We supply glaziers, façade builders and hire fleets, and they ask for a compact battery vacuum lifter that hangs on a crane hook and carries glass and other smooth panels.
One person on the ground must be able to grip a pane, turn it, tilt it and set it.

1. Rated load 320 kg. Hold twice that with the pane upright, at a friction of 0.5. EN 13155 applies.
2. If half of the vacuum supply is lost, the other half must still hold the pane.
3. Without power, keep hold for at least five minutes and sound an alarm. One accidental press must not release the pane.
4. Turn the pane endlessly in its own plane and hold it at each quarter. Tilt it from upright to flat and hold it at both ends, also when gripped 50 mm off centre.
5. With a centred pane, the hand force at the edge of a 2 m pane stays under 200 N.
6. Smallest pane 700 by 800 mm. For large panes the grip must spread to at least 700 by 850 mm.
7. At most 400 mm deep with the pane upright, and 800 mm from hook seat to pane centre. Sites are tight and cranes low.
8. At most 60 kg, since it eats into crane capacity.
9. Customers' hooks are up to 30 mm wide and 34 mm high in section, with a 26 mm mouth.
10. 12 V supply, with 100 lifts on a charge.
11. Used outdoors in dust and rain. What touches the glass must be replaceable with hand tools.
12. 400 a year, at a works cost of about 2,400 euros.

The maker is a general metalworking firm. It cuts, folds, machines, welds and assembles, and can call on the usual suppliers of castings, forgings, mouldings, rubber, electronics, coatings and catalogue parts.

**Design reasoning**

**What holds the pane**

The pane weighs 320 × 9.81 = 3.14 kN. Held upright by friction alone, twice the load at 0.5 needs 12.6 kN of suction. I set the alarm at 60 kPa below atmosphere, so the seals need 0.21 m² in all.

Two large cups, one per circuit, would give the area. If one failed, though, the pane would hang off centre on the other. Four cups with each circuit on a diagonal pair keep it centred.

Cups of 250 mm, sealing at about 240, would hold only 1.7 times the load. I take 300 mm cups and count on a seal diameter of 290: 4 × 0.066 m² × 60 kPa = 15.8 kN, or 7.9 kN by friction. That is 2.5 times the load. A pane 50 mm off centre adds up to 148 N to each cup's 785 N, which leaves 2.1.

**An X that is also the vacuum reserve**

The cups sit on four arms, 37.5 degrees from upright and 265 mm from the hub. They cover 623 by 720 mm. Each mount slides out 152 mm to a second pinned place, which gives 808 by 962.

The arms are 60 × 60 × 3 tube in S355. If one diagonal pair carries everything at the outer places, the root sees 1.57 kN × 375 mm = 589 N m, about 49 MPa.

Separate tanks would add cost and mass. Closed and welded airtight, two arms hold 2.6 litres, so the left pair serves one circuit and the right pair the other. Drillings in the hub join each pair. The pins pass through welded cross tubes, so no pin hole opens a tank.

**Tilting by hand without a gearbox**

A plain hinge behind the yoke would lie about 160 mm from the glass. With the hook over the pane, it would need 3.14 kN × 0.16 m = 500 N m upright. That calls for a motor and a self-locking reducer, which the cost aim rules out.

A four-bar linkage does it by hand. The yoke hangs on two long links and leans on two short ones, and between upright and flat the load's centre sinks only about 50 mm under the hook. I estimate 155 N m at most, or 155 N at the edge of a 2 m pane. This is still to be tested. Friction in the bushes comes on top: upright, at 0.1, the long links' two pins take 11 kN × 0.1 × 12.5 mm = 14 N m each and the short links' two, at about 8 kN, 10 N m each. That makes 48 N m, and more because the links turn faster than the pane.

Upright is the worst case for the long links. The pane's weight acts 278 mm from the short links' upper pin and the long links pull 80 mm from it, so the pair carries about 11 kN. The links are 36 × 8 mm plate with a knee. A straight link's front edge would lie about 122 mm behind the arms' front, where the housing cover turns past at 128. The knee gives about 8 mm of clearance and costs bending: 5.5 kN on a 16 mm offset makes about 70 MPa, well within S355.

The links are bolted against shoulders on 25 mm pins of 42CrMo4. The pins turn in dry composite bushes, at 5.5 kN / (25 × 10 mm) = 22 MPa.

**Hook over the load**

With a straight lift bar the hook would hang some 230 mm behind an upright pane, which would lean about 20 degrees. I lean the head 40 degrees forward. The hook seat then lies about 2 mm from the centre line of the flat pane. Upright, the hook must stay behind the glass, and some lean remains.

The bar is 50 × 50 × 4 tube. Its worst section is at the hole for the long links' pin, where mainly the front and back walls count. With the pane upright and leaning, the hook's 3.65 kN, lifter included, has a lever of 187 mm there: 680 N m over 8,500 mm³ is 80 MPa, and roughly 90 partway through a tilt. The 15 mm head has a 76 × 40 mm slot under a 21 mm high bar, with edges rounded to 6 mm for the hook.

**Turning, and two equal latches**

The hub turns on a 40 mm spindle welded to the yoke. At the collar the pane bends it with 3.14 kN × 125 mm = 392 N m, or 63 MPa. The two bushes carry about 9.5 and 6.4 kN. At a friction of 0.1 that takes 16 kN × 0.1 × 20 mm = 32 N m to turn. With the pane flat, the end disc and its four M6 screws carry the frame.

Both joints use the same spring pin with a 15.2 mm nose. A pane 50 mm off centre puts about 160 N m on the rotation latch, or 2.3 kN at 70 mm. The tilt latch sees about 200 N m at 62 mm, or 3.2 kN, which is 18 MPa of shear. The rotation pin drops into a screwed plate of wear steel.

**Two housings that turn with the frame**

A box on the lift bar would need a rotary air joint for endless turning. A box behind the linkage would make the lifter about 440 mm deep. So two shallow housings fill the gaps of the X, above and below the hub, and no hose or cable crosses a main joint.

The upper one holds battery, pump, breaker and charge socket. The lower one holds the board and an aluminium manifold. Pump hose and main cable pass round the hub in clips on the arms' backs. The 10 mm cup hoses run outside, two of them round the handles.

**Air and power**

The pump gives 28 l/min and reaches 80 kPa. Emptying both tanks to 72 kPa takes 5.2 × 80 / (101 × 28) × ln 10 = 0.34 minutes. A hundred such starts at 5 A use 2.8 Ah of the battery's 7 Ah.

Check valves separate the circuits. Latching valves stay as last switched when power fails, and a 9 V cell keeps the buzzer alive. Release needs two buttons pressed together.

**Cups that settle on the glass**

Each cup rocks 5 degrees on a spherical bearing and floats 8 mm on its stud. The NBR cup is bonded to an aluminium backplate held by four screws.

**Making 400 a year**

- Links, lug, yoke, quadrant, tabs and wear plate are laser-cut. Castings would need patterns and still need the same bores machined.
- Arms, lift bar, neck and mount sleeves are sawn tube.
- Housings and covers are folded from 2 mm sheet. Moulded boxes would need tools and could not be welded in to carry the handles.
- Spindle, pins, bosses and cup sockets are turned, and the hub is milled and turned. Working bores are finished after welding.
- The manifold is milled.
- The cups, 1,600 a year, justify a compression mould.
- Pump, battery, valves, sensors, bushes, bearings, fittings and switches are bought.

**Assembly and service**

Weldments are coated first, then the bushes are pressed in. The left links and pins go onto the lift bar, the yoke slides onto them, and the right links close the linkage. The fitted frame slides onto the spindle and the end disc holds it. Cup mounts and hoses come last.

To change a cup, disconnect its hose, pull the clip and the hitch pin, slide the mount off the arm, and undo four screws and the hose elbow.

**Check against the brief**

1. Twice 320 kg: met by calculation for a centred pane, 2.4 with the pane's lean counted. At 50 mm off centre about 2.0 is left, with no margin for the assumed seal diameter, so that isn't shown; if the cups seal on less than 290 mm, they must grow or the alarm must be set at a deeper vacuum. EN 13155: missed, as on building sites it asks for twice the load on each circuit or a second hold, and the straps under 2 are still to be worked out. The rest of the standard and the seal diameter: to be tested.
2. One circuit lost: met by calculation for a centred pane, 1.2 at 60 kPa with the pane's lean counted. At 50 mm off centre only about 1.02 is left, so that is to be tested. Twice the load on one circuit would need a friction of about 0.85. Wet glass or a jolt of the crane can use up so thin a margin, so straps from the frame must be added that run round the pane both ways and carry it without vacuum at each quarter. Their strength and their anchors on the frame have to be worked out, they cost time at each lift, and they come off before the pane enters its opening, so nobody may stand below it there.
3. Two-button release: met. Alarm on its own cell, and five minutes' hold: to be tested. From 65 to 60 kPa, each circuit may leak 0.026 l/min.
4. Endless turning, quarter stops, flat pane and a latch at both ends of the tilt: met. Fully upright: missed, as the pane leans 5 to 6 degrees on the hook. The hook must stay behind a tall pane, and a counterweight to bring it plumb would break the 60 kg, so I ask the buyer whether panes can be set with this lean.
5. Hand force: missed by estimate. The 155 N are needed near upright, where bush friction adds at least 48 N, so the sum is over 200 N even without the damper. The force has to be worked out with friction through the whole tilt, and the linkage's geometry or bearings changed to make room for the damper.
6. Pane sizes: met, 623 × 720 and 808 × 962 mm over the lips. The arm tips stand 15 mm past an 800 mm pane above and below.
7. Depth 325 mm square to the pane, or about 360 mm as it leans with the cups set outward; hook to pane about 645 mm upright and 697 mm flat: met.
8. Mass: estimated at 52 kg without straps and damper, which may add at most 8 kg; to be weighed.
9. Hook: to be tested. The 26 mm mouth passes over the 21 mm bar, but the leaning slot is only 40 × cos 40° = 31 mm high when measured plumb, so a section 34 mm high passes only if the hook's curve clears the lower edge. That has to be drawn with the customers' hooks, and the slot made higher if they foul it.
10. 12 V: met. 100 lifts: not shown, as the 2.8 Ah counts only the tanks. The cups' air, about 4 litres, the standing current and the lower capacity of a lead battery at 5 A must be added to the sum, and a larger battery fitted if it falls short.
11. Cup change with hand tools: met. Rain and dust: to be tested.
12. Cost: not costed. Hand tilting, arms as tanks and cut-and-welded steel serve it.

Weak spots, of which only the last two are accepted:
- An upright pane leans 5 to 6 degrees.
- Tilting from the handle instead of the pane's edge can take about 420 N. One person can't hold that, so the pane must be tilted at its edge, and the tilt linkage must get a damper that slows a pane that gets away; its size has to be worked out, and quick tilting will take more force.
- The wear plate can be changed only with the frame off.
- The tilt latch's holes are in a welded piece.

Still missing from the model that follows:
- Straps and damper: no release without them.
- Linkage geometry or bearings that bring the hand force under 200 N with the damper: no release without them.
- Lean: release waits for the buyer's answer.

design.py (build123d, millimetres) builds the pieces and their assembly, and ends with product, the parts list, where each made piece names the folder of its shop programs. Its other words: bodies: what moves as one, the first standing still; joins: how the copies of a body hold; joints: a tree, each at 0 in the pose drawn; after: joints that move first; holds_by: the pair that keeps a setting, or hand, or load; stops: copies that meet at the end of a range; loops: pins that close a linkage; springs: their two ends; cables: drawn only; order: each copy with the way it comes from, and how far; show: about six seconds of the product at work; stands: false if it is held, hung or bolted down; mounted: what a wall, door or bench holds; bends: pressed aside as the other moves; in_place: wound, tied or threaded where it sits; carries: the load of its use; yearly: how many are made in a year; spec: the ratings, loads, sizes and flows of such a product; drives: what moves each axis; tools: tool points with their payload. Part 1 of 4:

FILE: design.py
"""Four-cup vacuum lifter for glass and panels: 320 kg, 12 V, two vacuum circuits, turned and tilted by hand."""

import math

from build123d import *

# Places are given from the hub: x to the right, y back from the front of the arms, z up.

# X frame
ARM_ANGLE = 37.5  # from upright
ARM, ARM_R = 60, 4.5  # square tube
ARM_WALL = 3
ARM_ROOT, ARM_TIP = 42, 500
CAP_T = 3
OUTER_PIN = 435  # cross hole for the outer cup place
PIN_HOLE = 12.5
PIN_TUBE_D, PIN_TUBE_WALL, PIN_TUBE_HOLE = 16, 2, 16.25  # keeps the arm airtight
PIN_TUBE_SINK = 19.5  # filled by the weld, which is dressed flush
PORT_AT = 76  # tank port, along the arm
BOSS_D, BOSS_COLLAR_D, BOSS_COLLAR, BOSS_L, BOSS_HOLE = 17.8, 20, 2, 10, 18  # inside the arm
DRAIN_OFF, DRAIN_PROUD = 14, 2.5  # drain in the cap of each lower arm, toward its lowest edge; its taper plug stands out
SIN, COS = math.sin(math.radians(ARM_ANGLE)), math.cos(math.radians(ARM_ANGLE))
HUB_HEIGHT = ARM_TIP * COS + ARM / 2 * SIN  # its lower arm tips rest on the floor

# Pipe threads to ISO 228: major diameter, pitch, tap drill
G18 = (9.73, 0.907, 8.8)
G14 = (13.16, 1.337, 11.8)

# Rotation joint
HUB_BODY, HUB_NOTCH_R = 63, 9
HUB_SPIGOT_D = 55.9
HUB_MOUTH_D, HUB_MOUTH = 55, 10.4
HUB_PASSAGE_D, HUB_PASSAGE_X, HUB_SPOT_D, HUB_SPOT = 6, 30, 10, 25  # joins the two arms of one side into one tank
HUB_BUSH = (40, 44, 26, 53, 2)  # bore, seat, length, flange, wall
BUSH_OVERSIZE = 0.06  # of a wrapped bush over its H7 seat
WEAR_D, WEAR_T, WEAR_BORE = 176, 8, 56
WEAR_SCREW_R, WEAR_SCREWS = 37, 6
INDEX_R, INDEX_HOLE, INDEX_STOPS = 70, 16, 4
HUB_L = HUB_BODY + WEAR_T
DISC_D, DISC_T = 52, 8
DISC_SCREW_R, DISC_SCREWS = 12, 4
DISC_PILOT_D, DISC_PILOT = 40, 1.5
WIPER_D, WIPER_CORD, WIPER_GROOVE = 49, 3.5, 4.6
JOURNAL_D = 39.96
COLLAR_D, COLLAR_T, SPINDLE_SPIGOT_D = 56, 4, 44
COLLAR_Y = HUB_L + HUB_BUSH[4]
SPINDLE_Y = DISC_T - DISC_PILOT
M6_TAPPED, M6_DRILLED = 14, 17  # blind holes for M6 x 16
M8_RELIEF, M10_RELIEF = (6.2, 2.5), (7.7, 3)  # diameter and width
CSK_HEAD, CSK_L = 13.44, 16  # ISO 10642 M6

# Yoke, and the spring pin that latches the rotation; a second one latches the tilt
WELD_PLAY = 0.3  # between pieces that are welded
YOKE_T, YOKE_W, YOKE_H, YOKE_EAR = 12, 72, 116, 24
YOKE_Y = COLLAR_Y + COLLAR_T
YOKE_BACK = YOKE_Y + YOKE_T
INDEX_GUIDE_L, INDEX_GUIDE_D, INDEX_GUIDE_NOSE_D, INDEX_GUIDE_END = 48, 34, 30, 6
INDEX_BORE, INDEX_STEM_BORE = 20, 10
INDEX_NOSE_D, INDEX_BODY_D, INDEX_STOP_D, INDEX_STEM_D = 15.2, 19.9, 13, 9.8
INDEX_NOSE, INDEX_BODY, INDEX_THREAD, INDEX_STROKE = 8.5, 18, 11, 10
INDEX_Y = HUB_BODY + 0.5
INDEX_STEM_END = COLLAR_Y + INDEX_GUIDE_L - INDEX_Y
INDEX_SPRING = dict(wire=1.4, outer=18.5, coils=4, free=36, fitted=INDEX_STEM_END - INDEX_GUIDE_END - INDEX_NOSE - INDEX_BODY)

# Tilt linkage: the yoke hangs on a pair of long links and leans on a pair of short ones, so that the load's centre stays at nearly one height under the hook.
# With 320 kg on the free hook, tilting takes 155 N m at most, and the flat pane's centre lies under the hook.
LONG_TOP, LONG_FOOT = Vector(178, 325), Vector(118, 41)  # y, z of the pins in the lift bar and in the quadrant
SHORT_TOP, SHORT_FOOT = Vector(226, 163), Vector(170, -18)
LONG_KNEE = Vector(150, 114)  # takes the long links round the hoses as the frame turns
LINK_T, LONG_W, SHORT_W = 8, 36, 48
LINK_EDGE = 0.4  # chamfer round both faces of the long links
LONG_X, SHORT_X = 36, 16  # inner faces of the links
TILT_RANGE = 90  # of the pane
TILT_OVER = 0.3  # the stops lie past the latch holes by less than the pin's play, so that it drops in while the frame rests on them
TILT_BUSH, TILT_PLAY = (25, 28, 11.5, 35, 1.5), 0.2  # bore, seat, length, flange, wall; play beside each flange
PIVOT_BOSS_D = 36
PIVOT_BOSS_L, LONG_BOSS_L = (2 * (x - TILT_PLAY - TILT_BUSH[4]) for x in (SHORT_X, LONG_X))
TILT_PIN_D, SPIGOT_D, SPIGOT_L, SPIGOT_HOLE = 24.95, 15.97, 7.5, 16  # the links are bolted against the pins' shoulders
M10_TAPPED, M10_DRILLED = 22, 26  # for M10 x 20
RUN_OUT_D, RUN_OUT_L = 11, 4  # counterbore in the pins' ends, clears the plain shank under the bolt's flange
QUADRANT_T, QUADRANT_R, QUADRANT_FOOT, QUADRANT_EYE = 12, 80, -50, 30
LATCH_R, STOP_R, HORN_R, HORN_W = 62, 95, 107, 25  # from the short links' lower pin: latch, stop pin and the horns that it meets
LATCH_X = -SHORT_X - LINK_T + YOKE_BACK - COLLAR_Y  # mouth of the tilt latch's guide
LUG_T, LUG_IN, LUG_PROUD, LUG_EYE = 12, 60, 4, 30  # stands in a slot through the lift bar's foot
GRIP_D, GRIP_END = 20, 141  # steadies the lift bar while the other hand tilts
GRIP_THREAD, TOMMY_D, TOMMY_X = 19, 8, 50  # the hole takes a bar that tightens the grip

# Lift bar
BAR, BAR_R = 50, 6  # square tube
BAR_WALL = 4
BAR_FRONT, BAR_KINK, HEAD_LEAN = 153, 473, 40
BAR_FOOT, BAR_HOLE = 195, PIVOT_BOSS_D + WELD_PLAY
BAR_Y = BAR_FRONT + BAR / 2
HEAD_T, HEAD_ROUND = 15, 6
HEAD_NECK, HEAD_SHOULDER, HEAD_TOP = 65, 79, 236  # along the head, from the kink
HEAD_LOW_W, HEAD_TOP_W, HEAD_CORNER = 86, 126, 25
SLOT_W, SLOT_H, SLOT_R, SLOT_AT = 76, 40, 12, 195  # for the crane hook
NECK_L, NECK_MITRE = 95, 50  # box behind the head

# Housings and handle
BOX_W, BOX_H, BOX_D, BOX_FRONT = 160, 228, 116, 10
BOX_Z = round((ARM + WELD_PLAY + BOX_W * COS) / (2 * SIN) + BOX_H / 2, 1)  # its two inner corners lie on the arms
SHEET, BEND_R, SEAM = 2, 2, 0.2
BEND = SHEET + BEND_R
BOX_BACK = BOX_FRONT + BOX_D
COVER_Y = BOX_BACK + SHEET
LID, LID_SCREW_X, LID_SCREW_Y = 20, 45, 116
LID_PLAY = 0.4  # at each lap, for the bends and the coat
GASKET_T, GASKET_GAP = 3, 2  # foam in each cover, squeezed by a third on the walls' edges
GASKET, GASKET_W, GASKET_R = (BOX_W, BOX_H - 1), 7, 3
GAUGE_SEAL = (58, 46.5)  # outside and bore of a foam ring behind the cover
VENT, VENT_PITCH, VENTS = (20, 3), 8, 4  # slots in the front of each housing, behind the cups: they face down when the pane lies flat, and drain it
VENT_AT = (60, -88)  # x, z from the housing's middle
M6_CLEAR, M5_CLEAR, M4_CLEAR, CLINCH_M5, CLINCH_M3 = 6.6, 5.5, 4.5, 6.4, 4.2
SHELF_SCREWS = [(-22, 293), (36, 293)]  # x, z
METER_AT, METER_HOLE, METER_BARREL = (62, 353), 29, 28  # y, z in the right wall
SWITCH_AT = (62, 295)
HANDLE_D, HANDLE_X, HANDLE_Z, HANDLE_Y, HANDLE_R = 20, 267, 360, 103, 100
HANDLE_WALL, HANDLE_HOLE = 2, 24  # the weld fills the ring between tube and wall, down to the pad
HANDLE_PAD, HANDLE_VENT = (32, 40, 8), 8  # takes the handle's moment from the thin wall into the housing's end
HANDLE_ROOT = BOX_W / 2 - SHEET
TAB_T, TAB_FROM, TAB_ACROSS, TAB_EDGE = 4, 190, 20, (160, 200)  # joins housing and arm, and stops the cup mount
POWER_HOSE_AT, POWER_CABLE_AT = (-20, 28), (12, 28)  # x, y
CONTROL_HOSE_AT, CONTROL_CABLE_AT = (0, 74), (38, 80)  # x, y
GLAND_HOLE = 16.5

# Inside the power housing
BATTERY = (151, 65, 94)  # 12 V 7 Ah block
BATTERY_BAR_H, BATTERY_BAR_T, BATTERY_BAR_Z = 40, 3, 205  # one stops the battery, one lifts it over the cover's nuts
BATTERY_Y, BATTERY_Z = 44, BOX_Z - BOX_H / 2 + SHEET + BATTERY_BAR_T  # front and foot
BATTERY_TABS = [(63, 97), (63, 56)]  # x, y: plus, minus
STRAP_W, STRAP_T, STRAP_Z, STRAP_LOOP = 20, 1, 241, (50, 11)  # pulls the battery out
SHELF_X, SHELF_Z, SHELF_TOP, SHELF_BACK = (-46, 56), 260.5, 345, 120
TOP_PAD, BACK_PAD = (50, 50, 8), (100, 50, 25)  # foam: a bumper that just touches the battery, and the cover's pad that clamps it, squeezed by a third
SIDE_PAD = (40, 40, 2)  # foam on each wall, which guides the battery
PUMP_X, PUMP_Y, PUMP_FEET = 13, 80, (-44, 18, 30)  # feet: two x from the pump's head, and half their span
MOUNT_D = 15  # rubber mounts
PUMP_Z = SHELF_Z + SHEET + MOUNT_D
PUMP_AXIS, PUMP_PORT, PUMP_HEAD = 29, 72, 58
CRANKCASE, PUMP_SHAFT, PUMP_THROW, ARMATURE_D = 23, 6, 2.5, 30
STRIP_AT, STRIP_PITCH, STRIP_POLES = (48, 300), 10, 4  # x, z: upright beside the pump, where a driver reaches it
BREAKER_AT, BREAKER_HOLE, BREAKER_BARREL = (60, 335), 11.2, 11  # x, z in the cover
CHARGE_AT, CHARGE_HOLE = (60, 285), 12.2
CHARGE_CAP, CHARGE_CAP_PLUG = (16, 2), (6.5, 5)  # diameter and length of its lid and of its plug

# Inside the control housing
MANIFOLD = (155.2, 32, 64)
MANIFOLD_Y, MANIFOLD_Z = 61, -314  # front and middle
GALLERY_Y, GALLERY_OFF, GALLERY_D = 13, 20, 8  # tank gallery above, cup gallery below
TANK_GALLERY_END, CUP_GALLERY_END = 30, 10
VALVE_X, VALVE_PORT_D, VALVE_SCREW, VALVE_TAB = 36, 4, 15, 4
GAUGE_X, GAUGE_HOLE, PORT_HOLE = 42, 51.5, 21
SENSOR_X, SENSOR_WAY_D, SENSOR_L, SENSOR_TAB = 14, 5, 34, 2.5  # each reads its cup gallery, through a drilling past the end of the tank gallery
MANIFOLD_SCREWS = (8, 24)  # behind its front
END_PORT, TOP_PORT, CUP_PORT, GAUGE_PORT = (8, 11), (7.5, 12), (11.5, 14), (13.5, 19)  # depths of thread and of drill
M5_DEPTHS, M4_DEPTHS = (10, 12.5), (10.5, 13)
CHECK_X, CHECK_L, LINK_HOSE_ANGLE = 44, 20, 50  # screwed into each tank gallery; a hose behind the sensors joins the two
FILTER_L = 36
BOARD, BOARD_R, BOARD_Z, STANDOFF = (144, 80, 1.6), 3, -206, 12
BOARD_HOLES = [(x, z) for x in (-68, 0, 68) for z in (-34, 34)]
BUTTON_HOLE, LAMP_HOLE, BUZZER_HOLE, BUZZER_BARREL, BUZZER_DEPTH = 19.2, 16.2, 22.2, 22, 18
PANEL_X, APPLY_Z, RELEASE_Z = 60, -235, -272  # beside the lift bar and its links, however the frame is latched
LAMP_AT, BUZZER_AT = (PANEL_X, APPLY_Z), (20, -195)  # x, z
PANEL_BUTTONS = {"apply": (-PANEL_X, APPLY_Z), "release 1": (-PANEL_X, RELEASE_Z), "release 2": (PANEL_X, RELEASE_Z)}
SOCKET_ROWS = dict(inlet=-188, button=-220, valve=-236)  # heights of the board's sockets
APPLY_SOCKET_X, RELEASE_SOCKET_X = -50, 62
SOCKET_PITCH = dict(XH=2.5, PH=2)  # JST XH for valves and buttons, JST PH for sensors, lamp and buzzer: no plug fits a socket of another kind

# Cups
CUP_D, CUP_AT, LIP_Y = 300, 265, -69
PLATE_D, PLATE_T, PLATE_Y = 232, 10, -46
WEB, RIB_H, RIB_W, RIB_FIRST, RIB_PITCH, RIBS, PAD_R, GROOVE = 4, 2, 6, 17, 9.5, 10, 13, 3
DISH_R, LIP_T = 112, 1.8
SKIRT, SKIRT_L = 4, 8
CUP_PORT_R, CUP_FILTER_D, CUP_FILTER_T = 64, 29, 3
CUP_FILTER_SEAT = 28.2  # the rubber grips the filter
RECESS_D, RECESS = 40, 6
SOCKET_D, SOCKET_FLANGE, SOCKET_BOSS_D, SOCKET_MOUTH_D, SOCKET_SHOULDER_D, SOCKET_PILOT = 98, 5, 41, 35, 23, 2
SOCKET_SCREW_R, SOCKET_SCREWS = 42, 4
BEARING = (15, 26, 12, 9, 22)  # GE15: bore, outside, widths of inner and outer ring, ball
BEARING_SEAT = 25.96  # press fit in aluminium
FLOAT, ROCK = 8, 5
RETAINER_D, RETAINER_T, RETAINER_SCREW_L = 32, 3, 20
RETAINER_BOSS_D, RETAINER_BOSS = 18.5, 4.5  # carries the bearing's inner ring, and so the hanging load; the cup rocks clear of the rim
CUP_WASHER = (30, 18, 5)  # soft rubber on the retainer's rim, which keeps an idle cup square
STUD_D, STUD_FOOT_D, STUD_HOLE, STUD_GROOVE = 14.95, 24.9, 25, 3  # its foot is butt-welded into the sleeve from outside, and dressed flush
SLEEVE, SLEEVE_WALL, SLEEVE_R, SLEEVE_L, SLEEVE_PIN = 70, 4, 8, 66, 18
SLEEVE_Y = (ARM - SLEEVE) / 2
PLATE_BACK = PLATE_Y + PLATE_T
SOCKET_L = SLEEVE_Y - FLOAT - PLATE_BACK
BALL_Y = SLEEVE_Y - FLOAT - 2 - BEARING[3] / 2
RETAINER_Y = BALL_Y - BEARING[2] / 2
RETAINER_FRONT = RETAINER_Y - RETAINER_BOSS - RETAINER_T
CUP_SPRING = dict(wire=2.5, outer=47, coils=2.5, free=70, fitted=SLEEVE_Y - PLATE_BACK - SOCKET_FLANGE)
INNER_PIN = CUP_AT + SLEEVE_PIN
MOUNT_TRAVEL = OUTER_PIN - INNER_PIN
MOUNT_OVER = 1.5  # the tab stops the sleeve past its inner place, so that the pin always goes in
PIN_PULL, CLIP_PULL = 85, 35

# Fittings: tube, thread, thread length, hexagon, body, height of the axis, reach, height of the hexagon
ELBOW_10 = (10, G14, 7, 16, 18, 16.5, 27, 5)
ELBOW_8 = (8, G18, 6, 13, 15, 15, 23.5, 5)
LONG_ELBOW_8 = (8, G18, 6, 13, 15, 25, 23.5, 15)  # its hexagon stands out of the housing's wall
STRAIGHT_L = 21

# Clips on weld studs, which keep hoses and cable away from yoke and links as the frame turns
LEAD_CLIP_AT = (120, 15)  # along and across the back of each arm: pump hose on the left, main cable on the right
CROSS_CLIP_AT = (62, 101)  # x, y on top of the control housing: each holds both hoses of the lower cups

# Charger, tied to the head as delivered
CHARGER, CHARGER_AT, CHARGER_LEAN = (70, 44, 122), (-81, -13, 616), -3
PLUG, TIE_Z, TIE_W, TIE_T = (24, 20, 54), 12, 4.8, 1.3
TIE_LOOP = (24, 44, 56.3)  # left, right and back of its loop round the head

# Vacuum gauge, as sold
GAUGE_D = 49  # outside diameter of the case
GAUGE_DEPTH = 27.5  # depth of the case
GAUGE_TD = 13.16  # thread diameter
GAUGE_PITCH = 1.337  # thread pitch
GAUGE_TL = 13  # length of the stud with its tip
GAUGE_TIP = 2  # length of the tip that centres the washer
GAUGE_TIPD = 5  # diameter of the tip
GAUGE_SW = 14  # across the spanner flats
GAUGE_NECK = 8  # from the thread's shoulder to the back of the case
GAUGE_REST = -135  # pointer at zero, anticlockwise from the top

# Push button, as sold
PUSH_BARREL = 19  # barrel thread, major diameter
PUSH_HEAD = 22  # head diameter
PUSH_HEAD_H = 2  # head height
PUSH_BUTTON = 14.5  # button diameter
PUSH_RAISE = 0.3  # how far the button stands above the head
PUSH_TRAVEL = 2.5  # button travel
PUSH_THREAD_L = 16  # threaded length behind the panel's front
PUSH_DEPTH = 30  # depth behind the panel's front, without the tabs
PUSH_TABS = [[-4.75, 0], [0, 0], [4.75, 0]]  # tabs' places, x and y
PUSH_TAB_L = 7  # tab length
PUSH_NUT = 22  # nut across flats
PUSH_PANEL = 2  # panel thickness for which the nut is drawn
PUSH_RING = []  # diameter of the light ring, on lit sizes

# Rocker switch, as sold
SWITCH_HOLE = 20  # hole in the panel
SWITCH_BEZEL = 23  # bezel's diameter
SWITCH_LIP = 2  # bezel's height above the panel
SWITCH_PANEL_MIN = 0.8  # thinnest panel
SWITCH_PANEL_MAX = 2.5  # thickest panel
SWITCH_DEPTH = 14  # body behind the panel's front, without terminals
SWITCH_BALL = 16.6  # rocker's diameter
SWITCH_TIP = 10  # rocker's tilt to either side
SWITCH_TABS = [(0, -3.5), (0, 3.5)]  # terminals' places
SWITCH_TAB = 4.8  # terminals' width
SWITCH_TAB_T = 0.8  # terminals' thickness
SWITCH_TAB_L = 8  # terminals' length

# Charge socket, as sold
JACK_PIN = 2.45  # centre pin
JACK_MOUTH = 6.3  # opening for the plug
JACK_FLANGE = 13.8  # flange diameter
JACK_FLANGE_H = 2  # flange height
JACK_NECK = 12  # major diameter of the neck's thread
JACK_FLATS = 11  # across the neck's two flats
JACK_LEN = 14  # neck length behind the panel's front
JACK_DEEP = 10  # depth that the plug enters
JACK_PANEL = 2  # panel thickness as drawn
JACK_NUT = 14  # nut, across flats
JACK_NUT_H = 4.3  # nut height
JACK_TAGS = [[0, 0], [0, -4], [0, 4]]  # solder tags, as [x, y]: centre pin, sleeve, switch
JACK_TAG = [2.2, 0.4, 4.5]  # tag: width, thickness, length

# Lamp, as sold
LAMP_D = 16  # barrel's thread
LAMP_HEAD = 18  # bezel diameter
LAMP_HEADH = 2  # bezel height
LAMP_LENS = 10.5  # lens diameter
LAMP_DOME = 1.8  # lens stands above the bezel by
LAMP_BARREL = 26  # barrel length behind the bezel
LAMP_AF = 19  # nut across flats
LAMP_NUT = 2.5  # nut thickness
LAMP_PANEL = 2  # panel thickness that the nut is drawn for
LAMP_WIRE = 1.6  # lead diameter, over the insulation

# Grommet, as sold
RUBBER_HOLE = 12  # hole in the panel
RUBBER_T = 2  # panel thickness
RUBBER_BORE = 8  # bore, for the cable
RUBBER_OD = 16  # flange diameter
RUBBER_F = 2  # flange thickness, each side
RUBBER_H = 6  # height over all
RUBBER_SKIN = 0  # skin that closes the bore at the outer face, 0 if open

# Cable gland, as sold
GLAND_D = 16  # entry thread, major diameter
GLAND_TL = 8  # length of the entry thread, from the hexagon
GLAND_RING = 1  # sealing ring under the hexagon, squeezed
GLAND_S = 19  # spanner size of body and dome nut
GLAND_H = 23  # height above the panel, tightened
GLAND_HEX = 5.5  # top of the body's hexagon above the panel
GLAND_NECK = 16.1  # neck inside the dome nut
GLAND_SEAL = 13.2  # outside of the seal
GLAND_CMAX = 10  # thickest cable
GLAND_NS = 22  # spanner size of the locknut
GLAND_NT = 5  # thickness of the locknut
GLAND_PANEL = 2  # panel between sealing ring and locknut, as drawn

# Ball knob to DIN 319 E, as sold
KNOB_D = 32  # ball diameter
KNOB_H = 29  # height over the flat
KNOB_M = 8  # thread diameter
KNOB_DEPTH = 12.0
KNOB_BUSH = 12  # insert diameter

# Clevis pin to ISO 2341 B and its R-clip, as sold
HITCH_D = 12  # shank diameter, h11
HITCH_L = 80  # length under the head
HITCH_HEAD = 20  # head diameter
HITCH_K = 4  # head height
HITCH_HOLE = 3.2  # cross hole: the nominal size of its split pin
HITCH_END = 5.5  # from the cross hole's axis to the pin's end
HITCH_CHAMFER = 3  # length of the end's chamfer, at most
HITCH_EDGE = 1.6  # chamfer of the head
CLIP_D = 2.5  # wire diameter
CLIP_L = 45  # length overall
CLIP_PIN = 12  # diameter of the pin that the drawn clip sits on

# Flange bolt to DIN 6921, as sold
BOLT_D = 10  # thread, major diameter
BOLT_L = 20  # length under the flange
BOLT_PITCH = 1.5  # thread pitch, coarse
BOLT_S = 15  # across flats
BOLT_K = 9.2  # head height with the flange
BOLT_DC = 22.3  # flange diameter
BOLT_EDGE = 1.5  # flange thickness at its edge

# Taper plug to DIN 906, as sold
DRAIN_D = 9.728  # thread's major diameter, midway along
DRAIN_PITCH = 0.907  # thread pitch
DRAIN_L = 8  # length
DRAIN_S = 5  # hexagon socket across flats
DRAIN_SOCKET = 4  # socket depth

# Nylon P-clips, and what fastens them, as sold
LEAD_CLIP = dict(bundle=8, wide=10, band=1.2, hole=4.4, reach=12, end=17)  # reach, end: from the bundle's axis to the hole and to the legs' end
CROSS_CLIP = dict(bundle=20, wide=12, band=1.4, hole=5.3, reach=18, end=24)
P_CLIP_BEND, P_CLIP_GAP = 1, 0.2  # inner radius of the upper leg's bend; between the legs
LEAD_STUD, CROSS_STUD = (4, 0.7, 5.5), (5, 0.8, 6.5)  # ISO 13918 PT: thread, pitch, flange
WELD_STUD_L, WELD_STUD_FOOT, WELD_STUD_NECK = 12, 1, 2  # from the sheet to its end, to the top of its flange and to its thread
LEAD_WASHER, CROSS_WASHER = (4.3, 9, 0.8), (5.3, 10, 1)  # ISO 7089: bore, outside, thickness
LEAD_NUT, CROSS_NUT = (7, 3.2, 5), (8, 4.7, 6.2)  # ISO 10511: across flats, height of the hexagon, height over the insert

UP, DOWN = (Align.CENTER, Align.CENTER, Align.MIN), (Align.CENTER, Align.CENTER, Align.MAX)
RIGHT, LEFT, BACK, FRONT, TOP, BOTTOM = (Vector(v) for v in ((1, 0, 0), (-1, 0, 0), (0, 1, 0), (0, -1, 0), (0, 0, 1), (0, 0, -1)))
HEAD_WAY = Vector(0, -math.sin(math.radians(HEAD_LEAN)), math.cos(math.radians(HEAD_LEAN)))
HEAD_BACK = HEAD_WAY.cross(RIGHT)
KINK = Vector(0, BAR_FRONT, BAR_KINK)
CORNERS = [(-1, 1), (1, 1), (-1, -1), (1, -1)]  # upper left, upper right, lower left, lower right
PLAIN_CORNERS, PORT_CORNERS = [CORNERS[0], CORNERS[3]], [CORNERS[1], CORNERS[2]]
UPPER_CORNERS, LOWER_CORNERS = CORNERS[:2], CORNERS[2:]
SIDES, POLES = (-1, 1), (-1, 0, 1)


def world(point):
    return Vector(point) + (0, 0, HUB_HEIGHT)


def at(point, z=TOP, x=None):
    """The place of a copy: its origin at a point, its own z and x along the given ways."""
    return Plane(world(point), x_dir=x or (BACK if abs(Vector(z).X) > 0.99 else RIGHT), z_dir=z).location


def along(corner):
    return Vector(corner[0] * SIN, 0, corner[1] * COS)


def across(corner):
    """Square to an arm, away from the housings."""
    return Vector(corner[0] * COS, 0, -corner[1] * SIN)


def on_arm(corner, length, side=0, y=ARM / 2):
    return along(corner) * length + across(corner) * side + BACK * y


def arm_place(corner, length=0):
    return at(on_arm(corner, length), along(corner).cross(BACK), along(corner))


def cup_place(corner, y):
    return at(on_arm(corner, CUP_AT, 0, y), BACK, across(corner))


def circle_of(radius, count, first=0):
    return [(radius * math.cos(a), radius * math.sin(a)) for a in (math.radians(first + 360 * k / count) for k in range(count))]


def section(*points):
    """Half section to revolve about z, from points (diameter, z) or (diameter, z, chamfer)."""
    corners = [Vector(p[0] / 2, p[1]) for p in points]
    outline = []
    for k, (point, corner) in enumerate(zip(points, corners)):
        neighbours = corners[k - 1], corners[(k + 1) % len(corners)]
        outline += [corner + (n - corner).normalized() * point[2] for n in neighbours] if len(point) > 2 else [corner]
    return Plane.XZ * Face(Wire.make_polygon(outline))


def rounded(*points):
    """A flat outline from points (x, y) or (x, y, corner radius)."""
    face = Face(Wire.make_polygon([p[:2] for p in points]))
    face = face if face.normal_at().Z > 0 else -face
    for x, y, radius in (p for p in points if len(p) > 2):
        face = face.fillet_2d(radius, [face.vertices().sort_by_distance((x, y, 0))[0]])
    return face


def tapped(d, core, thread, depth):
    """A blind tapped hole, from the current places down."""
    Cylinder(d / 2, thread, align=DOWN, mode=Mode.SUBTRACT)
    Cylinder(core / 2, depth, align=DOWN, mode=Mode.SUBTRACT)


def drilled(d, depth):
    Cylinder(d / 2, depth, align=DOWN, mode=Mode.SUBTRACT)


def facing(point, way):
    """A place on a face of a piece, with z out of the face."""
    return Plane(point, z_dir=way).location


def square_tube(size, wall, radius):
    with BuildSketch() as ring:
        RectangleRounded(size, size, radius)
        RectangleRounded(size - 2 * wall, size - 2 * wall, radius - wall, mode=Mode.SUBTRACT)
    return ring.sketch


def coil(spring):
    with BuildPart() as part:
        Cylinder(spring["outer"] / 2, spring["fitted"], align=UP)
        Cylinder(spring["outer"] / 2 - spring["wire"], spring["fitted"], align=UP, mode=Mode.SUBTRACT)
    return part.part


# ---------------------------------------------------------------- X frame


def hub_outline():
    """Four faces, each square to its arm, with a round notch at either side."""
    inner, outer = (on_arm((1, 1), ARM_ROOT, side * ARM / 2) for side in SIDES)
    half = [(inner.X, -inner.Z), (outer.X, -outer.Z), (ARM / 2 / COS, 0, HUB_NOTCH_R), (outer.X, outer.Z), (inner.X, inner.Z)]
    return rounded(*half, *[(-p[0], -p[1], *p[2:]) for p in half])


def make_hub():
    seat, edge = HUB_BUSH[1], HUB_BUSH[4]  # the chamfers clear the bend of the bushes' flanges
    with BuildPart() as hub:
        extrude(hub_outline(), HUB_BODY)
        revolve(section((0, HUB_BODY), (HUB_SPIGOT_D, HUB_BODY), (HUB_SPIGOT_D, HUB_L, 0.5), (0, HUB_L)), Axis.Z)
        revolve(section((0, 0), (HUB_MOUTH_D + 2, 0), (HUB_MOUTH_D, 1), (HUB_MOUTH_D, HUB_MOUTH), (seat, HUB_MOUTH, edge), (seat, HUB_L - edge), (seat + 2 * edge, HUB_L), (0, HUB_L)), Axis.Z, mode=Mode.SUBTRACT)
        with Locations(*[(x, y, HUB_BODY) for x, y in circle_of(WEAR_SCREW_R, WEAR_SCREWS, 90)]):
            tapped(6, 5, M6_TAPPED, M6_DRILLED)
        with Locations(*[facing((side * HUB_PASSAGE_X, ARM, ARM / 2), BACK) for side in SIDES]):
            drilled(HUB_SPOT_D, ARM - HUB_SPOT)
            drilled(HUB_PASSAGE_D, 2 * ARM)
    return hub.part


def make_arm():
    with BuildPart() as arm:
        extrude(Plane.YZ.offset(ARM_ROOT) * square_tube(ARM, ARM_WALL, ARM_R), ARM_TIP - CAP_T - ARM_ROOT)
        with Locations(*[facing((length, 0, side * ARM / 2), TOP * side) for length in (INNER_PIN, OUTER_PIN) for side in SIDES]):
            CounterSinkHole(PIN_TUBE_HOLE / 2, PIN_TUBE_SINK / 2, 2 * ARM_WALL, 90)
    return arm.part


def make_port_arm():
    with BuildPart() as arm:
        add(make_arm())
        with Locations(facing((PORT_AT, 0, -ARM / 2), BOTTOM)):
            drilled(BOSS_HOLE, 2 * ARM_WALL)
    return arm.part


def make_arm_cap():
    with BuildPart() as cap:
        with BuildSketch():
            RectangleRounded(ARM, ARM, ARM_R)
        extrude(amount=CAP_T)
    return cap.part


def make_drain_cap():
    with BuildPart() as cap:
        add(make_arm_cap())
        with Locations((DRAIN_OFF, 0)):
            Hole(BOSS_HOLE / 2)
    return cap.part


def make_pin_tube():
    with BuildPart() as tube:
        Cylinder(PIN_TUBE_D / 2, ARM)
        Hole(PIN_HOLE / 2)
    return tube.part


def make_port_boss():
    foot = BOSS_COLLAR - BOSS_L
    with BuildPart() as boss:
        revolve(section((G18[0], foot), (BOSS_D, foot, 0.5), (BOSS_D, 0), (BOSS_COLLAR_D, 0), (BOSS_COLLAR_D, BOSS_COLLAR, 0.3), (G18[0], BOSS_COLLAR)), Axis.Z)
    return boss.part


def make_housing_tab():
    stop = CUP_AT - SLEEVE_L / 2 - MOUNT_OVER
    corners = [on_arm((1, 1), length, side) for length, side in ((TAB_FROM, TAB_ACROSS), (stop, TAB_ACROSS), (stop, -SLEEVE / 2))]
    with BuildPart() as tab:
        extrude(rounded((BOX_W / 2, TAB_EDGE[0]), *[(p.X, p.Z, 3) for p in corners], (BOX_W / 2, TAB_EDGE[1])), TAB_T / 2, both=True)
    return tab.part


def make_handle():
    with BuildPart() as handle:
        with BuildLine() as path:
            FilletPolyline((HANDLE_ROOT, HANDLE_Z), (HANDLE_X, HANDLE_Z), (HANDLE_X, -HANDLE_Z), (HANDLE_ROOT, -HANDLE_Z), radius=HANDLE_R)
        with BuildSketch(Plane((HANDLE_ROOT, HANDLE_Z, 0), z_dir=RIGHT)):
            Circle(HANDLE_D / 2)
            Circle(HANDLE_D / 2 - HANDLE_WALL, mode=Mode.SUBTRACT)
        sweep(path=path.line)
    return handle.part


def make_handle_pad():
    """Its origin lies on the handle's axis, and x points to the housing's end; the hole vents the tube for welding."""
    with BuildPart() as pad:
        with Locations((BOX_Z + BOX_H / 2 - SHEET - HANDLE_Z, 0)):
            Box(*HANDLE_PAD, align=(Align.MAX, Align.CENTER, Align.MIN))
        Hole(HANDLE_VENT / 2)
    return pad.part


def make_wear_plate():
    with BuildPart() as plate:
        Cylinder(WEAR_D / 2, WEAR_T, align=DOWN)
        Hole(WEAR_BORE / 2)
        with PolarLocations(INDEX_R, INDEX_STOPS):
            Hole(INDEX_HOLE / 2)
        with PolarLocations(WEAR_SCREW_R, WEAR_SCREWS, 90):
            CounterSinkHole(M6_CLEAR / 2, CSK_HEAD / 2, counter_sink_angle=90)
    return plate.part


# ---------------------------------------------------------------- Housings


def channel(width, height):
    """Section of a folded U: its outside is width by height, and it opens toward +y."""
    half = width / 2
    return rounded((-half, height), (-half, 0, BEND), (half, 0, BEND), (half, height), (half - SHEET, height), (half - SHEET, SHEET, BEND_R), (SHEET - half, SHEET, BEND_R), (SHEET - half, height))


def housing_box(inner_end, hose_at, cable_at):
    """A box folded from one blank and welded at its corners, open at the back; its origin is the middle of its front, and inner_end points to the hub."""
    deep = BOX_D - GASKET_GAP
    with BuildPart() as box:
        extrude(channel(BOX_W, deep), BOX_H / 2 - BEND, both=True)
        extrude(Plane.ZY * channel(BOX_H, deep), BOX_W / 2 - BEND, both=True)
        with Locations(*[(side * (BOX_W - SHEET) / 2, BEND, 0) for side in SIDES]):
            Box(SHEET, deep - BEND, BOX_H - 2 * (SHEET + SEAM), align=(Align.CENTER, Align.MIN, Align.CENTER))
        with Locations(*[(0, BEND, side * (BOX_H - SHEET) / 2) for side in SIDES]):
            Box(BOX_W, deep - BEND, SHEET, align=(Align.CENTER, Align.MIN, Align.CENTER))
        with Locations(*[(side * LID_SCREW_X, LID_SCREW_Y - BOX_FRONT, 0) for side in SIDES]):
            Cylinder(CLINCH_M5 / 2, BOX_H, mode=Mode.SUBTRACT)
        with Locations(inner_end * (BOX_Z - HANDLE_Z) + BACK * (HANDLE_Y - BOX_FRONT)):
            Cylinder(HANDLE_HOLE / 2, BOX_W, rotation=(0, 90, 0), mode=Mode.SUBTRACT)
        for (x, y), hole in ((hose_at, RUBBER_HOLE), (cable_at, GLAND_HOLE)):
            with Locations(facing(inner_end * BOX_H / 2 + (x, y - BOX_FRONT), inner_end)):
                drilled(hole, SHEET)
        with BuildSketch(Plane.XZ):
            with Locations((0, VENT_AT[1])), GridLocations(2 * VENT_AT[0], VENT_PITCH, 2, VENTS):
                SlotOverall(*VENT)
        extrude(amount=-SHEET, mode=Mode.SUBTRACT)
    return box.part


def make_power_housing():
    with BuildPart() as housing:
        add(housing_box(BOTTOM, POWER_HOSE_AT, POWER_CABLE_AT))
        with Locations(*[facing((x, 0, z - BOX_Z), FRONT) for x, z in SHELF_SCREWS]):
            drilled(M5_CLEAR, SHEET)
        for (y, z), hole in ((METER_AT, METER_HOLE), (SWITCH_AT, SWITCH_HOLE)):
            with Locations(facing((BOX_W / 2, y - BOX_FRONT, z - BOX_Z), RIGHT)):
                drilled(hole, SHEET)
    return housing.part


def make_control_housing():
    level, front = MANIFOLD_Z + BOX_Z, MANIFOLD_Y - BOX_FRONT
    with BuildPart() as housing:
        add(housing_box(TOP, CONTROL_HOSE_AT, CONTROL_CABLE_AT))
        with Locations(*[facing((x, 0, BOARD_Z + z + BOX_Z), FRONT) for x, z in BOARD_HOLES]):
            drilled(CLINCH_M3, SHEET)
        with Locations(*[(0, front + GALLERY_Y, level + side * GALLERY_OFF) for side in SIDES]):
            Cylinder(PORT_HOLE / 2, BOX_W, rotation=(0, 90, 0), mode=Mode.SUBTRACT)
        with Locations(*[(0, front + y, level) for y in MANIFOLD_SCREWS]):
            Cylinder(M5_CLEAR / 2, BOX_W, rotation=(0, 90, 0), mode=Mode.SUBTRACT)
    return housing.part


def cover_blank(holes):
    """A cover that laps over both ends of its housing; its origin is the middle of its outside, and it opens toward +y."""
    with BuildPart() as cover:
        extrude(Plane.ZY * channel(BOX_H + 2 * (SHEET + LID_PLAY), LID), BOX_W / 2, both=True)
        with Locations(*[(side * LID_SCREW_X, COVER_Y - LID_SCREW_Y, 0) for side in SIDES]):
            Cylinder(M5_CLEAR / 2, 2 * BOX_H, mode=Mode.SUBTRACT)
        for x, z, hole in holes:
            with Locations(facing((-x, 0, z), FRONT)):
                drilled(hole, SHEET)
    return cover.part


def make_power_cover():
    return cover_blank([(x, z - BOX_Z, hole) for (x, z), hole in ((BREAKER_AT, BREAKER_HOLE), (CHARGE_AT, CHARGE_HOLE))])


def make_control_cover():
    buttons = [(place, BUTTON_HOLE) for place in PANEL_BUTTONS.values()]
    gauges = [((side * GAUGE_X, MANIFOLD_Z - GALLERY_OFF), GAUGE_HOLE) for side in SIDES]
    return cover_blank([(x, z + BOX_Z, hole) for (x, z), hole in (*buttons, *gauges, (LAMP_AT, LAMP_HOLE), (BUZZER_AT, BUZZER_HOLE))])


def make_cover_gasket():
    with BuildPart() as gasket:
        with BuildSketch():
            Rectangle(*GASKET)
            RectangleRounded(*[side - 2 * GASKET_W for side in GASKET], GASKET_R, mode=Mode.SUBTRACT)
        extrude(amount=GASKET_T)
    return gasket.part


def make_gauge_seal():
    with BuildPart() as seal:
        Cylinder(GAUGE_SEAL[0] / 2, GASKET_T, align=UP)
        Hole(GAUGE_SEAL[1] / 2)
    return seal.part


def make_battery_bar():
    with BuildPart() as bar:
        Box(BOX_W - 2 * (SHEET + SEAM), BATTERY_BAR_H, BATTERY_BAR_T, align=UP)
    return bar.part


def pump_feet():
    return [(PUMP_X + x, PUMP_Y + side * PUMP_FEET[2]) for x in PUMP_FEET[:2] for side in SIDES]


def strip_screws():
    return [(STRIP_AT[0], STRIP_AT[1] + side * STRIP_PITCH * (STRIP_POLES + 1) / 2) for side in SIDES]


def make_pump_shelf():
    """An angle; its origin lies at the outside of the bend."""
    front, deep, high = BOX_FRONT + SHEET, SHELF_BACK - BOX_FRONT - SHEET, SHELF_TOP - SHELF_Z
    with BuildPart() as shelf:
        extrude(Plane.YZ.offset(SHELF_X[0]) * rounded((0, 0, BEND), (deep, 0), (deep, SHEET), (SHEET, SHEET, BEND_R), (SHEET, high), (0, high)), SHELF_X[1] - SHELF_X[0])
        with Locations(*[(x, y - front, SHEET) for x, y in pump_feet()]):
            drilled(M4_CLEAR, SHEET)
        with Locations((POWER_CABLE_AT[0], POWER_CABLE_AT[1] - front, SHEET)):
            drilled(RUBBER_HOLE, SHEET)
        with Locations(*[facing((x, 0, z - SHELF_Z), FRONT) for x, z in SHELF_SCREWS]):
            drilled(CLINCH_M5, SHEET)
        with Locations(*[facing((x, 0, z - SHELF_Z), FRONT) for x, z in strip_screws()]):
            drilled(CLINCH_M3, SHEET)
    return shelf.part


def make_top_pad():
    with BuildPart() as pad:
        Box(*TOP_PAD, align=UP)
    return pad.part


def make_side_pad():
    with BuildPart() as pad:
        Box(*SIDE_PAD, align=UP)
    return pad.part


def make_back_pad():
    with BuildPart() as pad:
        Box(*BACK_PAD, align=UP)
    return pad.part


def make_manifold():
    """Both circuits in one block; its origin is the middle of the valve face."""
    length, thick, high = MANIFOLD
    with BuildPart() as block:
        Box(length, thick, high, align=(Align.CENTER, Align.MIN, Align.CENTER))
        for side in SIDES:
            end = RIGHT * side
            with Locations(facing((side * length / 2, GALLERY_Y, GALLERY_OFF), end)):  # tank gallery
                tapped(G18[0], G18[2], *END_PORT)
                drilled(GALLERY_D, length / 2 - TANK_GALLERY_END)
            with Locations(facing((side * length / 2, GALLERY_Y, -GALLERY_OFF), end)):  # cup gallery
                tapped(G14[0], G14[2], *CUP_PORT)
                drilled(GALLERY_D, length / 2 - CUP_GALLERY_END)
            with Locations(*[facing((side * length / 2, y, 0), end) for y in MANIFOLD_SCREWS]):
                tapped(5, 4.2, *M5_DEPTHS)
            with Locations(facing((side * GAUGE_X, thick, -GALLERY_OFF), BACK)):
                tapped(G14[0], G14[2], *GAUGE_PORT)
            with Locations(*[facing((side * VALVE_X, 0, way * GALLERY_OFF), FRONT) for way in SIDES]):
                drilled(VALVE_PORT_D, GALLERY_Y)
            with Locations(*[facing((side * VALVE_X + way * VALVE_SCREW, 0, 0), FRONT) for way in SIDES]):
                tapped(4, 3.3, *M4_DEPTHS)
            with Locations(*[(side * x, GALLERY_Y, high / 2) for x in (SENSOR_X, CHECK_X)]):
                tapped(G18[0], G18[2], *TOP_PORT)
            with Locations((side * SENSOR_X, GALLERY_Y, high / 2)):
                drilled(SENSOR_WAY_D, high / 2 + GALLERY_OFF)
    return block.part


def make_control_board():
    with BuildPart() as board:
        with BuildSketch():
            RectangleRounded(*BOARD[:2], BOARD_R)
            with Locations(*BOARD_HOLES):
                Circle(1.6, mode=Mode.SUBTRACT)
        extrude(amount=BOARD[2])
    return board.part


# ---------------------------------------------------------------- Yoke and rotation latch


def make_spindle():
    collar, plate, end = (y - SPINDLE_Y for y in (COLLAR_Y, YOKE_Y, YOKE_BACK))
    with BuildPart() as spindle:
        revolve(section((0, 0), (JOURNAL_D, 0, 0.5), (JOURNAL_D, collar), (COLLAR_D, collar, 0.5), (COLLAR_D, plate), (SPINDLE_SPIGOT_D, plate), (SPINDLE_SPIGOT_D, end, 3), (0, end)), Axis.Z)
        with Locations(*[facing((x, y, 0), BOTTOM) for x, y in circle_of(DISC_SCREW_R, DISC_SCREWS, 45)]):
            tapped(6, 5, M6_TAPPED, M6_DRILLED)
    return spindle.part


def make_end_disc():
    low, high = (DISC_T - WIPER_GROOVE) / 2, (DISC_T + WIPER_GROOVE) / 2
    with BuildPart() as disc:
        revolve(section((0, 0), (DISC_D, 0, 0.5), (DISC_D, low), (WIPER_D, low), (WIPER_D, high), (DISC_D, high), (DISC_D, DISC_T, 0.3), (DISC_PILOT_D, DISC_T, 0.3), (DISC_PILOT_D, SPINDLE_Y), (0, SPINDLE_Y)), Axis.Z)
        with Locations(*[facing((x, y, 0), BOTTOM) for x, y in circle_of(DISC_SCREW_R, DISC_SCREWS, 45)]):
            CounterSinkHole(M6_CLEAR / 2, CSK_HEAD / 2, counter_sink_angle=90)
    return disc.part


def make_yoke_plate():
    x, y, ear = YOKE_W / 2, YOKE_H / 2, INDEX_R + YOKE_EAR
    with BuildPart() as plate:
        extrude(rounded((-x, -y, 6), (x, -y, 10), (ear, 2 - YOKE_EAR, 20), (ear, YOKE_EAR - 2, 20), (x, y, 10), (-x, y, 6)), YOKE_T)
        Hole((SPINDLE_SPIGOT_D + WELD_PLAY) / 2)
        with Locations((INDEX_R, 0)):
            Hole((INDEX_GUIDE_NOSE_D + WELD_PLAY) / 2)
    return plate.part


def make_index_guide():
    bore, stem, step, floor = INDEX_BORE, INDEX_STEM_BORE, YOKE_BACK - COLLAR_Y, INDEX_GUIDE_L - INDEX_GUIDE_END
    with BuildPart() as guide:
        revolve(section((bore, 0, 0.5), (INDEX_GUIDE_NOSE_D, 0, 0.5), (INDEX_GUIDE_NOSE_D, step), (INDEX_GUIDE_D, step), (INDEX_GUIDE_D, INDEX_GUIDE_L, 1), (stem, INDEX_GUIDE_L), (stem, floor), (bore, floor)), Axis.Z)
    return guide.part


def make_index_pin():
    body, stop, end = INDEX_NOSE + INDEX_BODY, INDEX_STEM_END - INDEX_GUIDE_END - INDEX_STROKE, INDEX_STEM_END + INDEX_THREAD
    root, relief = M8_RELIEF
    with BuildPart() as pin:
        revolve(section((0, 0), (INDEX_NOSE_D, 0, 1.5), (INDEX_NOSE_D, INDEX_NOSE), (INDEX_BODY_D, INDEX_NOSE, 0.5), (INDEX_BODY_D, body, 0.5), (INDEX_STOP_D, body), (INDEX_STOP_D, stop), (INDEX_STEM_D, stop),
                        (INDEX_STEM_D, INDEX_STEM_END), (root, INDEX_STEM_END), (root, INDEX_STEM_END + relief), (8, INDEX_STEM_END + relief), (8, end, 0.8), (0, end)), Axis.Z)
    return pin.part


def make_index_spring():
    return coil(INDEX_SPRING)


# ---------------------------------------------------------------- Lift bar


def lug_slot():
    """Open at the foot; the weld fills its round end."""
    return Plane.XZ * SlotCenterToCenter(2 * LUG_IN, LUG_T + WELD_PLAY, rotation=90)


def make_lift_bar():
    front, slot = BAR_KINK - BAR_FOOT, lug_slot()
    with BuildPart() as bar:
        extrude(square_tube(BAR, BAR_WALL, BAR_R), front + BAR)
        split(bisect_by=Plane((0, -BAR / 2, front), z_dir=HEAD_WAY), keep=Keep.BOTTOM)
        extrude(slot, BAR, both=True, mode=Mode.SUBTRACT)
        with Locations((0, 0, LONG_TOP.Y - BAR_FOOT)):
            Cylinder(BAR_HOLE / 2, BAR, rotation=(0, 90, 0), mode=Mode.SUBTRACT)
    return bar.part


def neck_end():
    return Plane((0, 0, NECK_L), x_dir=RIGHT, z_dir=(0, math.sin(math.radians(NECK_MITRE)), math.cos(math.radians(NECK_MITRE))))


def make_neck():
    with BuildPart() as neck:
        extrude(square_tube(BAR, BAR_WALL, BAR_R), NECK_L + BAR)
        split(bisect_by=neck_end(), keep=Keep.BOTTOM)
    return neck.part


def make_neck_cap():
    with BuildPart() as cap:
        with BuildSketch():
            RectangleRounded(BAR - BAR_WALL, round((BAR - BAR_WALL) / math.cos(math.radians(NECK_MITRE))), BAR_R)
        extrude(amount=CAP_T)
    return cap.part


def head_outline():
    half = [(BAR / 2, 0), (BAR / 2, HEAD_NECK, 8), (HEAD_LOW_W / 2, HEAD_SHOULDER, 10), (HEAD_TOP_W / 2, HEAD_TOP, HEAD_CORNER)]
    with BuildSketch() as head:
        add(rounded(*half, *[(-p[0], *p[1:]) for p in reversed(half)]))
        with Locations((0, SLOT_AT)):
            RectangleRounded(SLOT_W, SLOT_H, SLOT_R, mode=Mode.SUBTRACT)
    return head.sketch


def make_head_plate():
    with BuildPart() as head:
        extrude(head_outline(), HEAD_T)
        fillet(head.edges().filter_by(Plane.XY).filter_by(lambda e: e.center().Y > 1), HEAD_ROUND)
    return head.part


def make_bar_lug():
    """x runs back from the short links' upper pin, y up."""
    front, back, foot = BAR_FRONT - LUG_PROUD - SHORT_TOP.X, BAR_FRONT + BAR + LUG_PROUD - SHORT_TOP.X, BAR_FOOT - SHORT_TOP.Y
    with BuildPart() as lug:
        extrude(rounded((front, foot + LUG_IN, 2), (front, foot - LUG_PROUD, 6), (-LUG_EYE / 2, -LUG_EYE, LUG_EYE), (LUG_EYE, -LUG_EYE, LUG_EYE), (LUG_EYE, LUG_EYE, LUG_EYE), (back, foot + LUG_IN, 2)), LUG_T)
        Hole((PIVOT_BOSS_D + WELD_PLAY) / 2)
    return lug.part


# ---------------------------------------------------------------- Tilt linkage


def slope(way):
    return math.degrees(math.atan2(way.Y, way.X))


def polar(radius, angle, aside=0):
    return Vector(radius, aside).rotate(Axis.Z, angle)


def link_angle(tilt):
    """The way of the short links from their lower pin, as the quadrant sees it with the pane tilted so far."""
    short, long = (SHORT_TOP - SHORT_FOOT).length, (LONG_TOP - LONG_FOOT).length
    reach = LONG_TOP - SHORT_TOP - (LONG_FOOT - SHORT_FOOT).rotate(Axis.Z, tilt)
    spread = math.degrees(math.acos((short ** 2 + reach.length ** 2 - long ** 2) / (2 * short * reach.length)))
    return (slope(reach) + spread) % 360 - 180 - tilt


def latch_holes():
    """One for the upright pane and one for the flat pane."""
    return [polar(LATCH_R, link_angle(tilt)) for tilt in (0, TILT_RANGE)]


def quadrant_blank():
    """x runs back from the short links' lower pin, y up; the stop pin runs round the rim from horn to horn."""
    foot, eye = YOKE_BACK - SHORT_FOOT.X, LONG_FOOT - SHORT_FOOT
    upright, flat = ([tuple(polar(radius, link_angle(tilt) + way * TILT_OVER, way * (TILT_PIN_D / 2 + aside)))[:2] for radius, aside in ((LATCH_R, 0), (HORN_R, 0), (HORN_R, HORN_W))]
                     for tilt, way in ((0, 1), (TILT_RANGE, -1)))
    with BuildSketch() as blank:
        add(rounded((foot, QUADRANT_FOOT - SHORT_FOOT.Y), (*flat[2], 15), (*flat[1], 3), flat[0], upright[0], (*upright[1], 3), (foot, eye.Y + QUADRANT_EYE, 12)))
        Circle(QUADRANT_R)
        fillet(blank.vertices().filter_by(lambda v: abs(Vector(v).length - QUADRANT_R) < 0.01 and -TILT_PIN_D < v.X < TILT_PIN_D), 4)
        with Locations((0, 0), eye):
            Circle((PIVOT_BOSS_D + WELD_PLAY) / 2, mode=Mode.SUBTRACT)
    return blank.sketch


def make_quadrant():
    with BuildPart() as quadrant:
        extrude(quadrant_blank(), QUADRANT_T, dir=TOP)
        with Locations(*latch_holes()):
            Hole(INDEX_HOLE / 2)
    return quadrant.part

def boss(length):
    half, seat, edge = length / 2, TILT_BUSH[1], TILT_BUSH[4]  # the chamfers clear the bend of the bushes' flanges
    with BuildPart() as part:
        revolve(section((seat, -half, edge), (PIVOT_BOSS_D, -half, 0.3), (PIVOT_BOSS_D, half, 0.3), (seat, half, edge)), Axis.Z)
    return part.part


def make_pivot_boss():
    return boss(PIVOT_BOSS_L)


def make_long_boss():
    return boss(LONG_BOSS_L)


def link_pin(shoulder):
    end = shoulder + SPIGOT_L
    with BuildPart() as pin:
        revolve(section((0, -end), (SPIGOT_D, -end, 0.5), (SPIGOT_D, -shoulder), (TILT_PIN_D, -shoulder, 0.8), (TILT_PIN_D, shoulder, 0.8), (SPIGOT_D, shoulder), (SPIGOT_D, end, 0.5), (0, end)), Axis.Z)
        with Locations(*[facing((0, 0, side * end), TOP * side) for side in SIDES]):
            tapped(BOLT_D, BOLT_D - BOLT_PITCH, M10_TAPPED, M10_DRILLED)
            drilled(RUN_OUT_D, RUN_OUT_L)
    return pin.part


def make_tilt_pin():
    return link_pin(SHORT_X)


def make_long_pin():
    return link_pin(LONG_X)


def short_link_holes():
    """Lower pin, stop pin, upper pin."""
    return [(0, 0), (STOP_R, 0), ((SHORT_TOP - SHORT_FOOT).length, 0)]


def short_link_blank():
    """x runs up from its lower pin; the left one carries the tilt latch in the large hole."""
    length = short_link_holes()[-1][0]
    with BuildSketch() as blank:
        with Locations((length / 2, 0)):
            SlotCenterToCenter(length, SHORT_W)
        with Locations((LATCH_R, 0)):
            Circle((INDEX_GUIDE_NOSE_D + WELD_PLAY) / 2, mode=Mode.SUBTRACT)
    return blank.sketch


def long_link_holes():
    return [(0, 0), tuple(LONG_TOP - LONG_FOOT)[:2]]


def long_link_blank():
    """x runs back from its lower pin, y up."""
    foot, top = long_link_holes()
    with BuildSketch() as blank:
        with BuildLine() as middle:
            FilletPolyline(foot, LONG_KNEE - LONG_FOOT, top, radius=2 * LONG_W)
        SlotArc(middle.wire(), LONG_W)
    return blank.sketch


def make_short_link():
    with BuildPart() as link:
        extrude(short_link_blank(), LINK_T, dir=TOP)
        with Locations(*short_link_holes()):
            Hole(SPIGOT_HOLE / 2)
    return link.part


def make_long_link():
    with BuildPart() as link:
        extrude(long_link_blank(), LINK_T, dir=TOP)
        chamfer(link.edges().filter_by(Plane.XY), LINK_EDGE)
        with Locations(*long_link_holes()):
            Hole(SPIGOT_HOLE / 2)
    return link.part


def make_bar_grip():
    """It takes the place of the left bolt of the short links' upper pin."""
    end, (root, relief) = GRIP_END - SHORT_X - LINK_T, M10_RELIEF
    with BuildPart() as grip:
        revolve(section((0, -GRIP_THREAD), (BOLT_D, -GRIP_THREAD, 1), (BOLT_D, -relief), (root, -relief), (root, 0), (GRIP_D, 0), (GRIP_D, end, 1.5), (0, end)), Axis.Z)
        with Locations((0, 0, TOMMY_X - SHORT_X - LINK_T)):
            Cylinder(TOMMY_D / 2, GRIP_D + 1, rotation=(0, 90, 0), mode=Mode.SUBTRACT)
    return grip.part


# ---------------------------------------------------------------- Cups


def make_mount_sleeve():
    with BuildPart() as sleeve:
        extrude(Plane.YZ * square_tube(SLEEVE, SLEEVE_WALL, SLEEVE_R), SLEEVE_L / 2, both=True)
        with Locations((SLEEVE_PIN, 0)):
            Hole(PIN_HOLE / 2)
        with Locations(facing((0, -SLEEVE / 2, 0), FRONT)):
            drilled(STUD_HOLE, 2 * SLEEVE_WALL)
    return sleeve.part


def make_cup_stud():
    tip = RETAINER_Y - SLEEVE_Y
    with BuildPart() as stud:
        revolve(section((0, tip), (STUD_D, tip, 0.5), (STUD_D, 0), (STUD_FOOT_D, 0, STUD_GROOVE), (STUD_FOOT_D, SLEEVE_WALL), (0, SLEEVE_WALL)), Axis.Z)
        with Locations(facing((0, 0, tip), BOTTOM)):
            tapped(6, 5, M6_TAPPED, M6_DRILLED)
    return stud.part


def make_cup_retainer():
    seat = -RETAINER_T - RETAINER_BOSS
    with BuildPart() as retainer:
        revolve(section((M6_CLEAR, seat), (RETAINER_BOSS_D, seat, 0.3), (RETAINER_BOSS_D, -RETAINER_T), (RETAINER_D, -RETAINER_T, 0.3), (RETAINER_D, 0, 0.5), (CSK_HEAD, 0), (M6_CLEAR, (M6_CLEAR - CSK_HEAD) / 2)), Axis.Z)
    return retainer.part


def make_cup_socket():
    pilot, step, shoulder = RECESS_D - 0.1, RETAINER_Y - PLATE_BACK, BALL_Y + BEARING[3] / 2 - PLATE_BACK
    with BuildPart() as socket:
        revolve(section((SOCKET_MOUTH_D, -SOCKET_PILOT), (pilot, -SOCKET_PILOT, 0.5), (pilot, 0), (SOCKET_D, 0, 0.3), (SOCKET_D, SOCKET_FLANGE, 0.5), (SOCKET_BOSS_D, SOCKET_FLANGE), (SOCKET_BOSS_D, SOCKET_L, 1),
                        (SOCKET_SHOULDER_D, SOCKET_L), (SOCKET_SHOULDER_D, shoulder), (BEARING_SEAT, shoulder), (BEARING_SEAT, step, 0.5), (SOCKET_MOUTH_D, step)), Axis.Z)
        with PolarLocations(SOCKET_SCREW_R, SOCKET_SCREWS):
            Hole(M6_CLEAR / 2)
    return socket.part


def make_cup_spring():
    return coil(CUP_SPRING)


def make_backplate():
    with BuildPart() as plate:
        Cylinder(PLATE_D / 2, PLATE_T, align=UP)
        with Locations((0, 0, PLATE_T)):
            drilled(RECESS_D, RECESS)
        with PolarLocations(SOCKET_SCREW_R, SOCKET_SCREWS):
            Hole(3)
        with Locations((CUP_PORT_R, 0)):
            Hole(G14[0] / 2)
    return plate.part


def seal_section():
    lip, skirt = LIP_Y - PLATE_Y, PLATE_D + 2 * SKIRT
    return section((0, 0), (0, -WEB), (2 * DISH_R, -WEB), (CUP_D - LIP_T, lip), (CUP_D, lip + LIP_T), (skirt, -1), (skirt, SKIRT_L), (PLATE_D, SKIRT_L), (PLATE_D, 0))
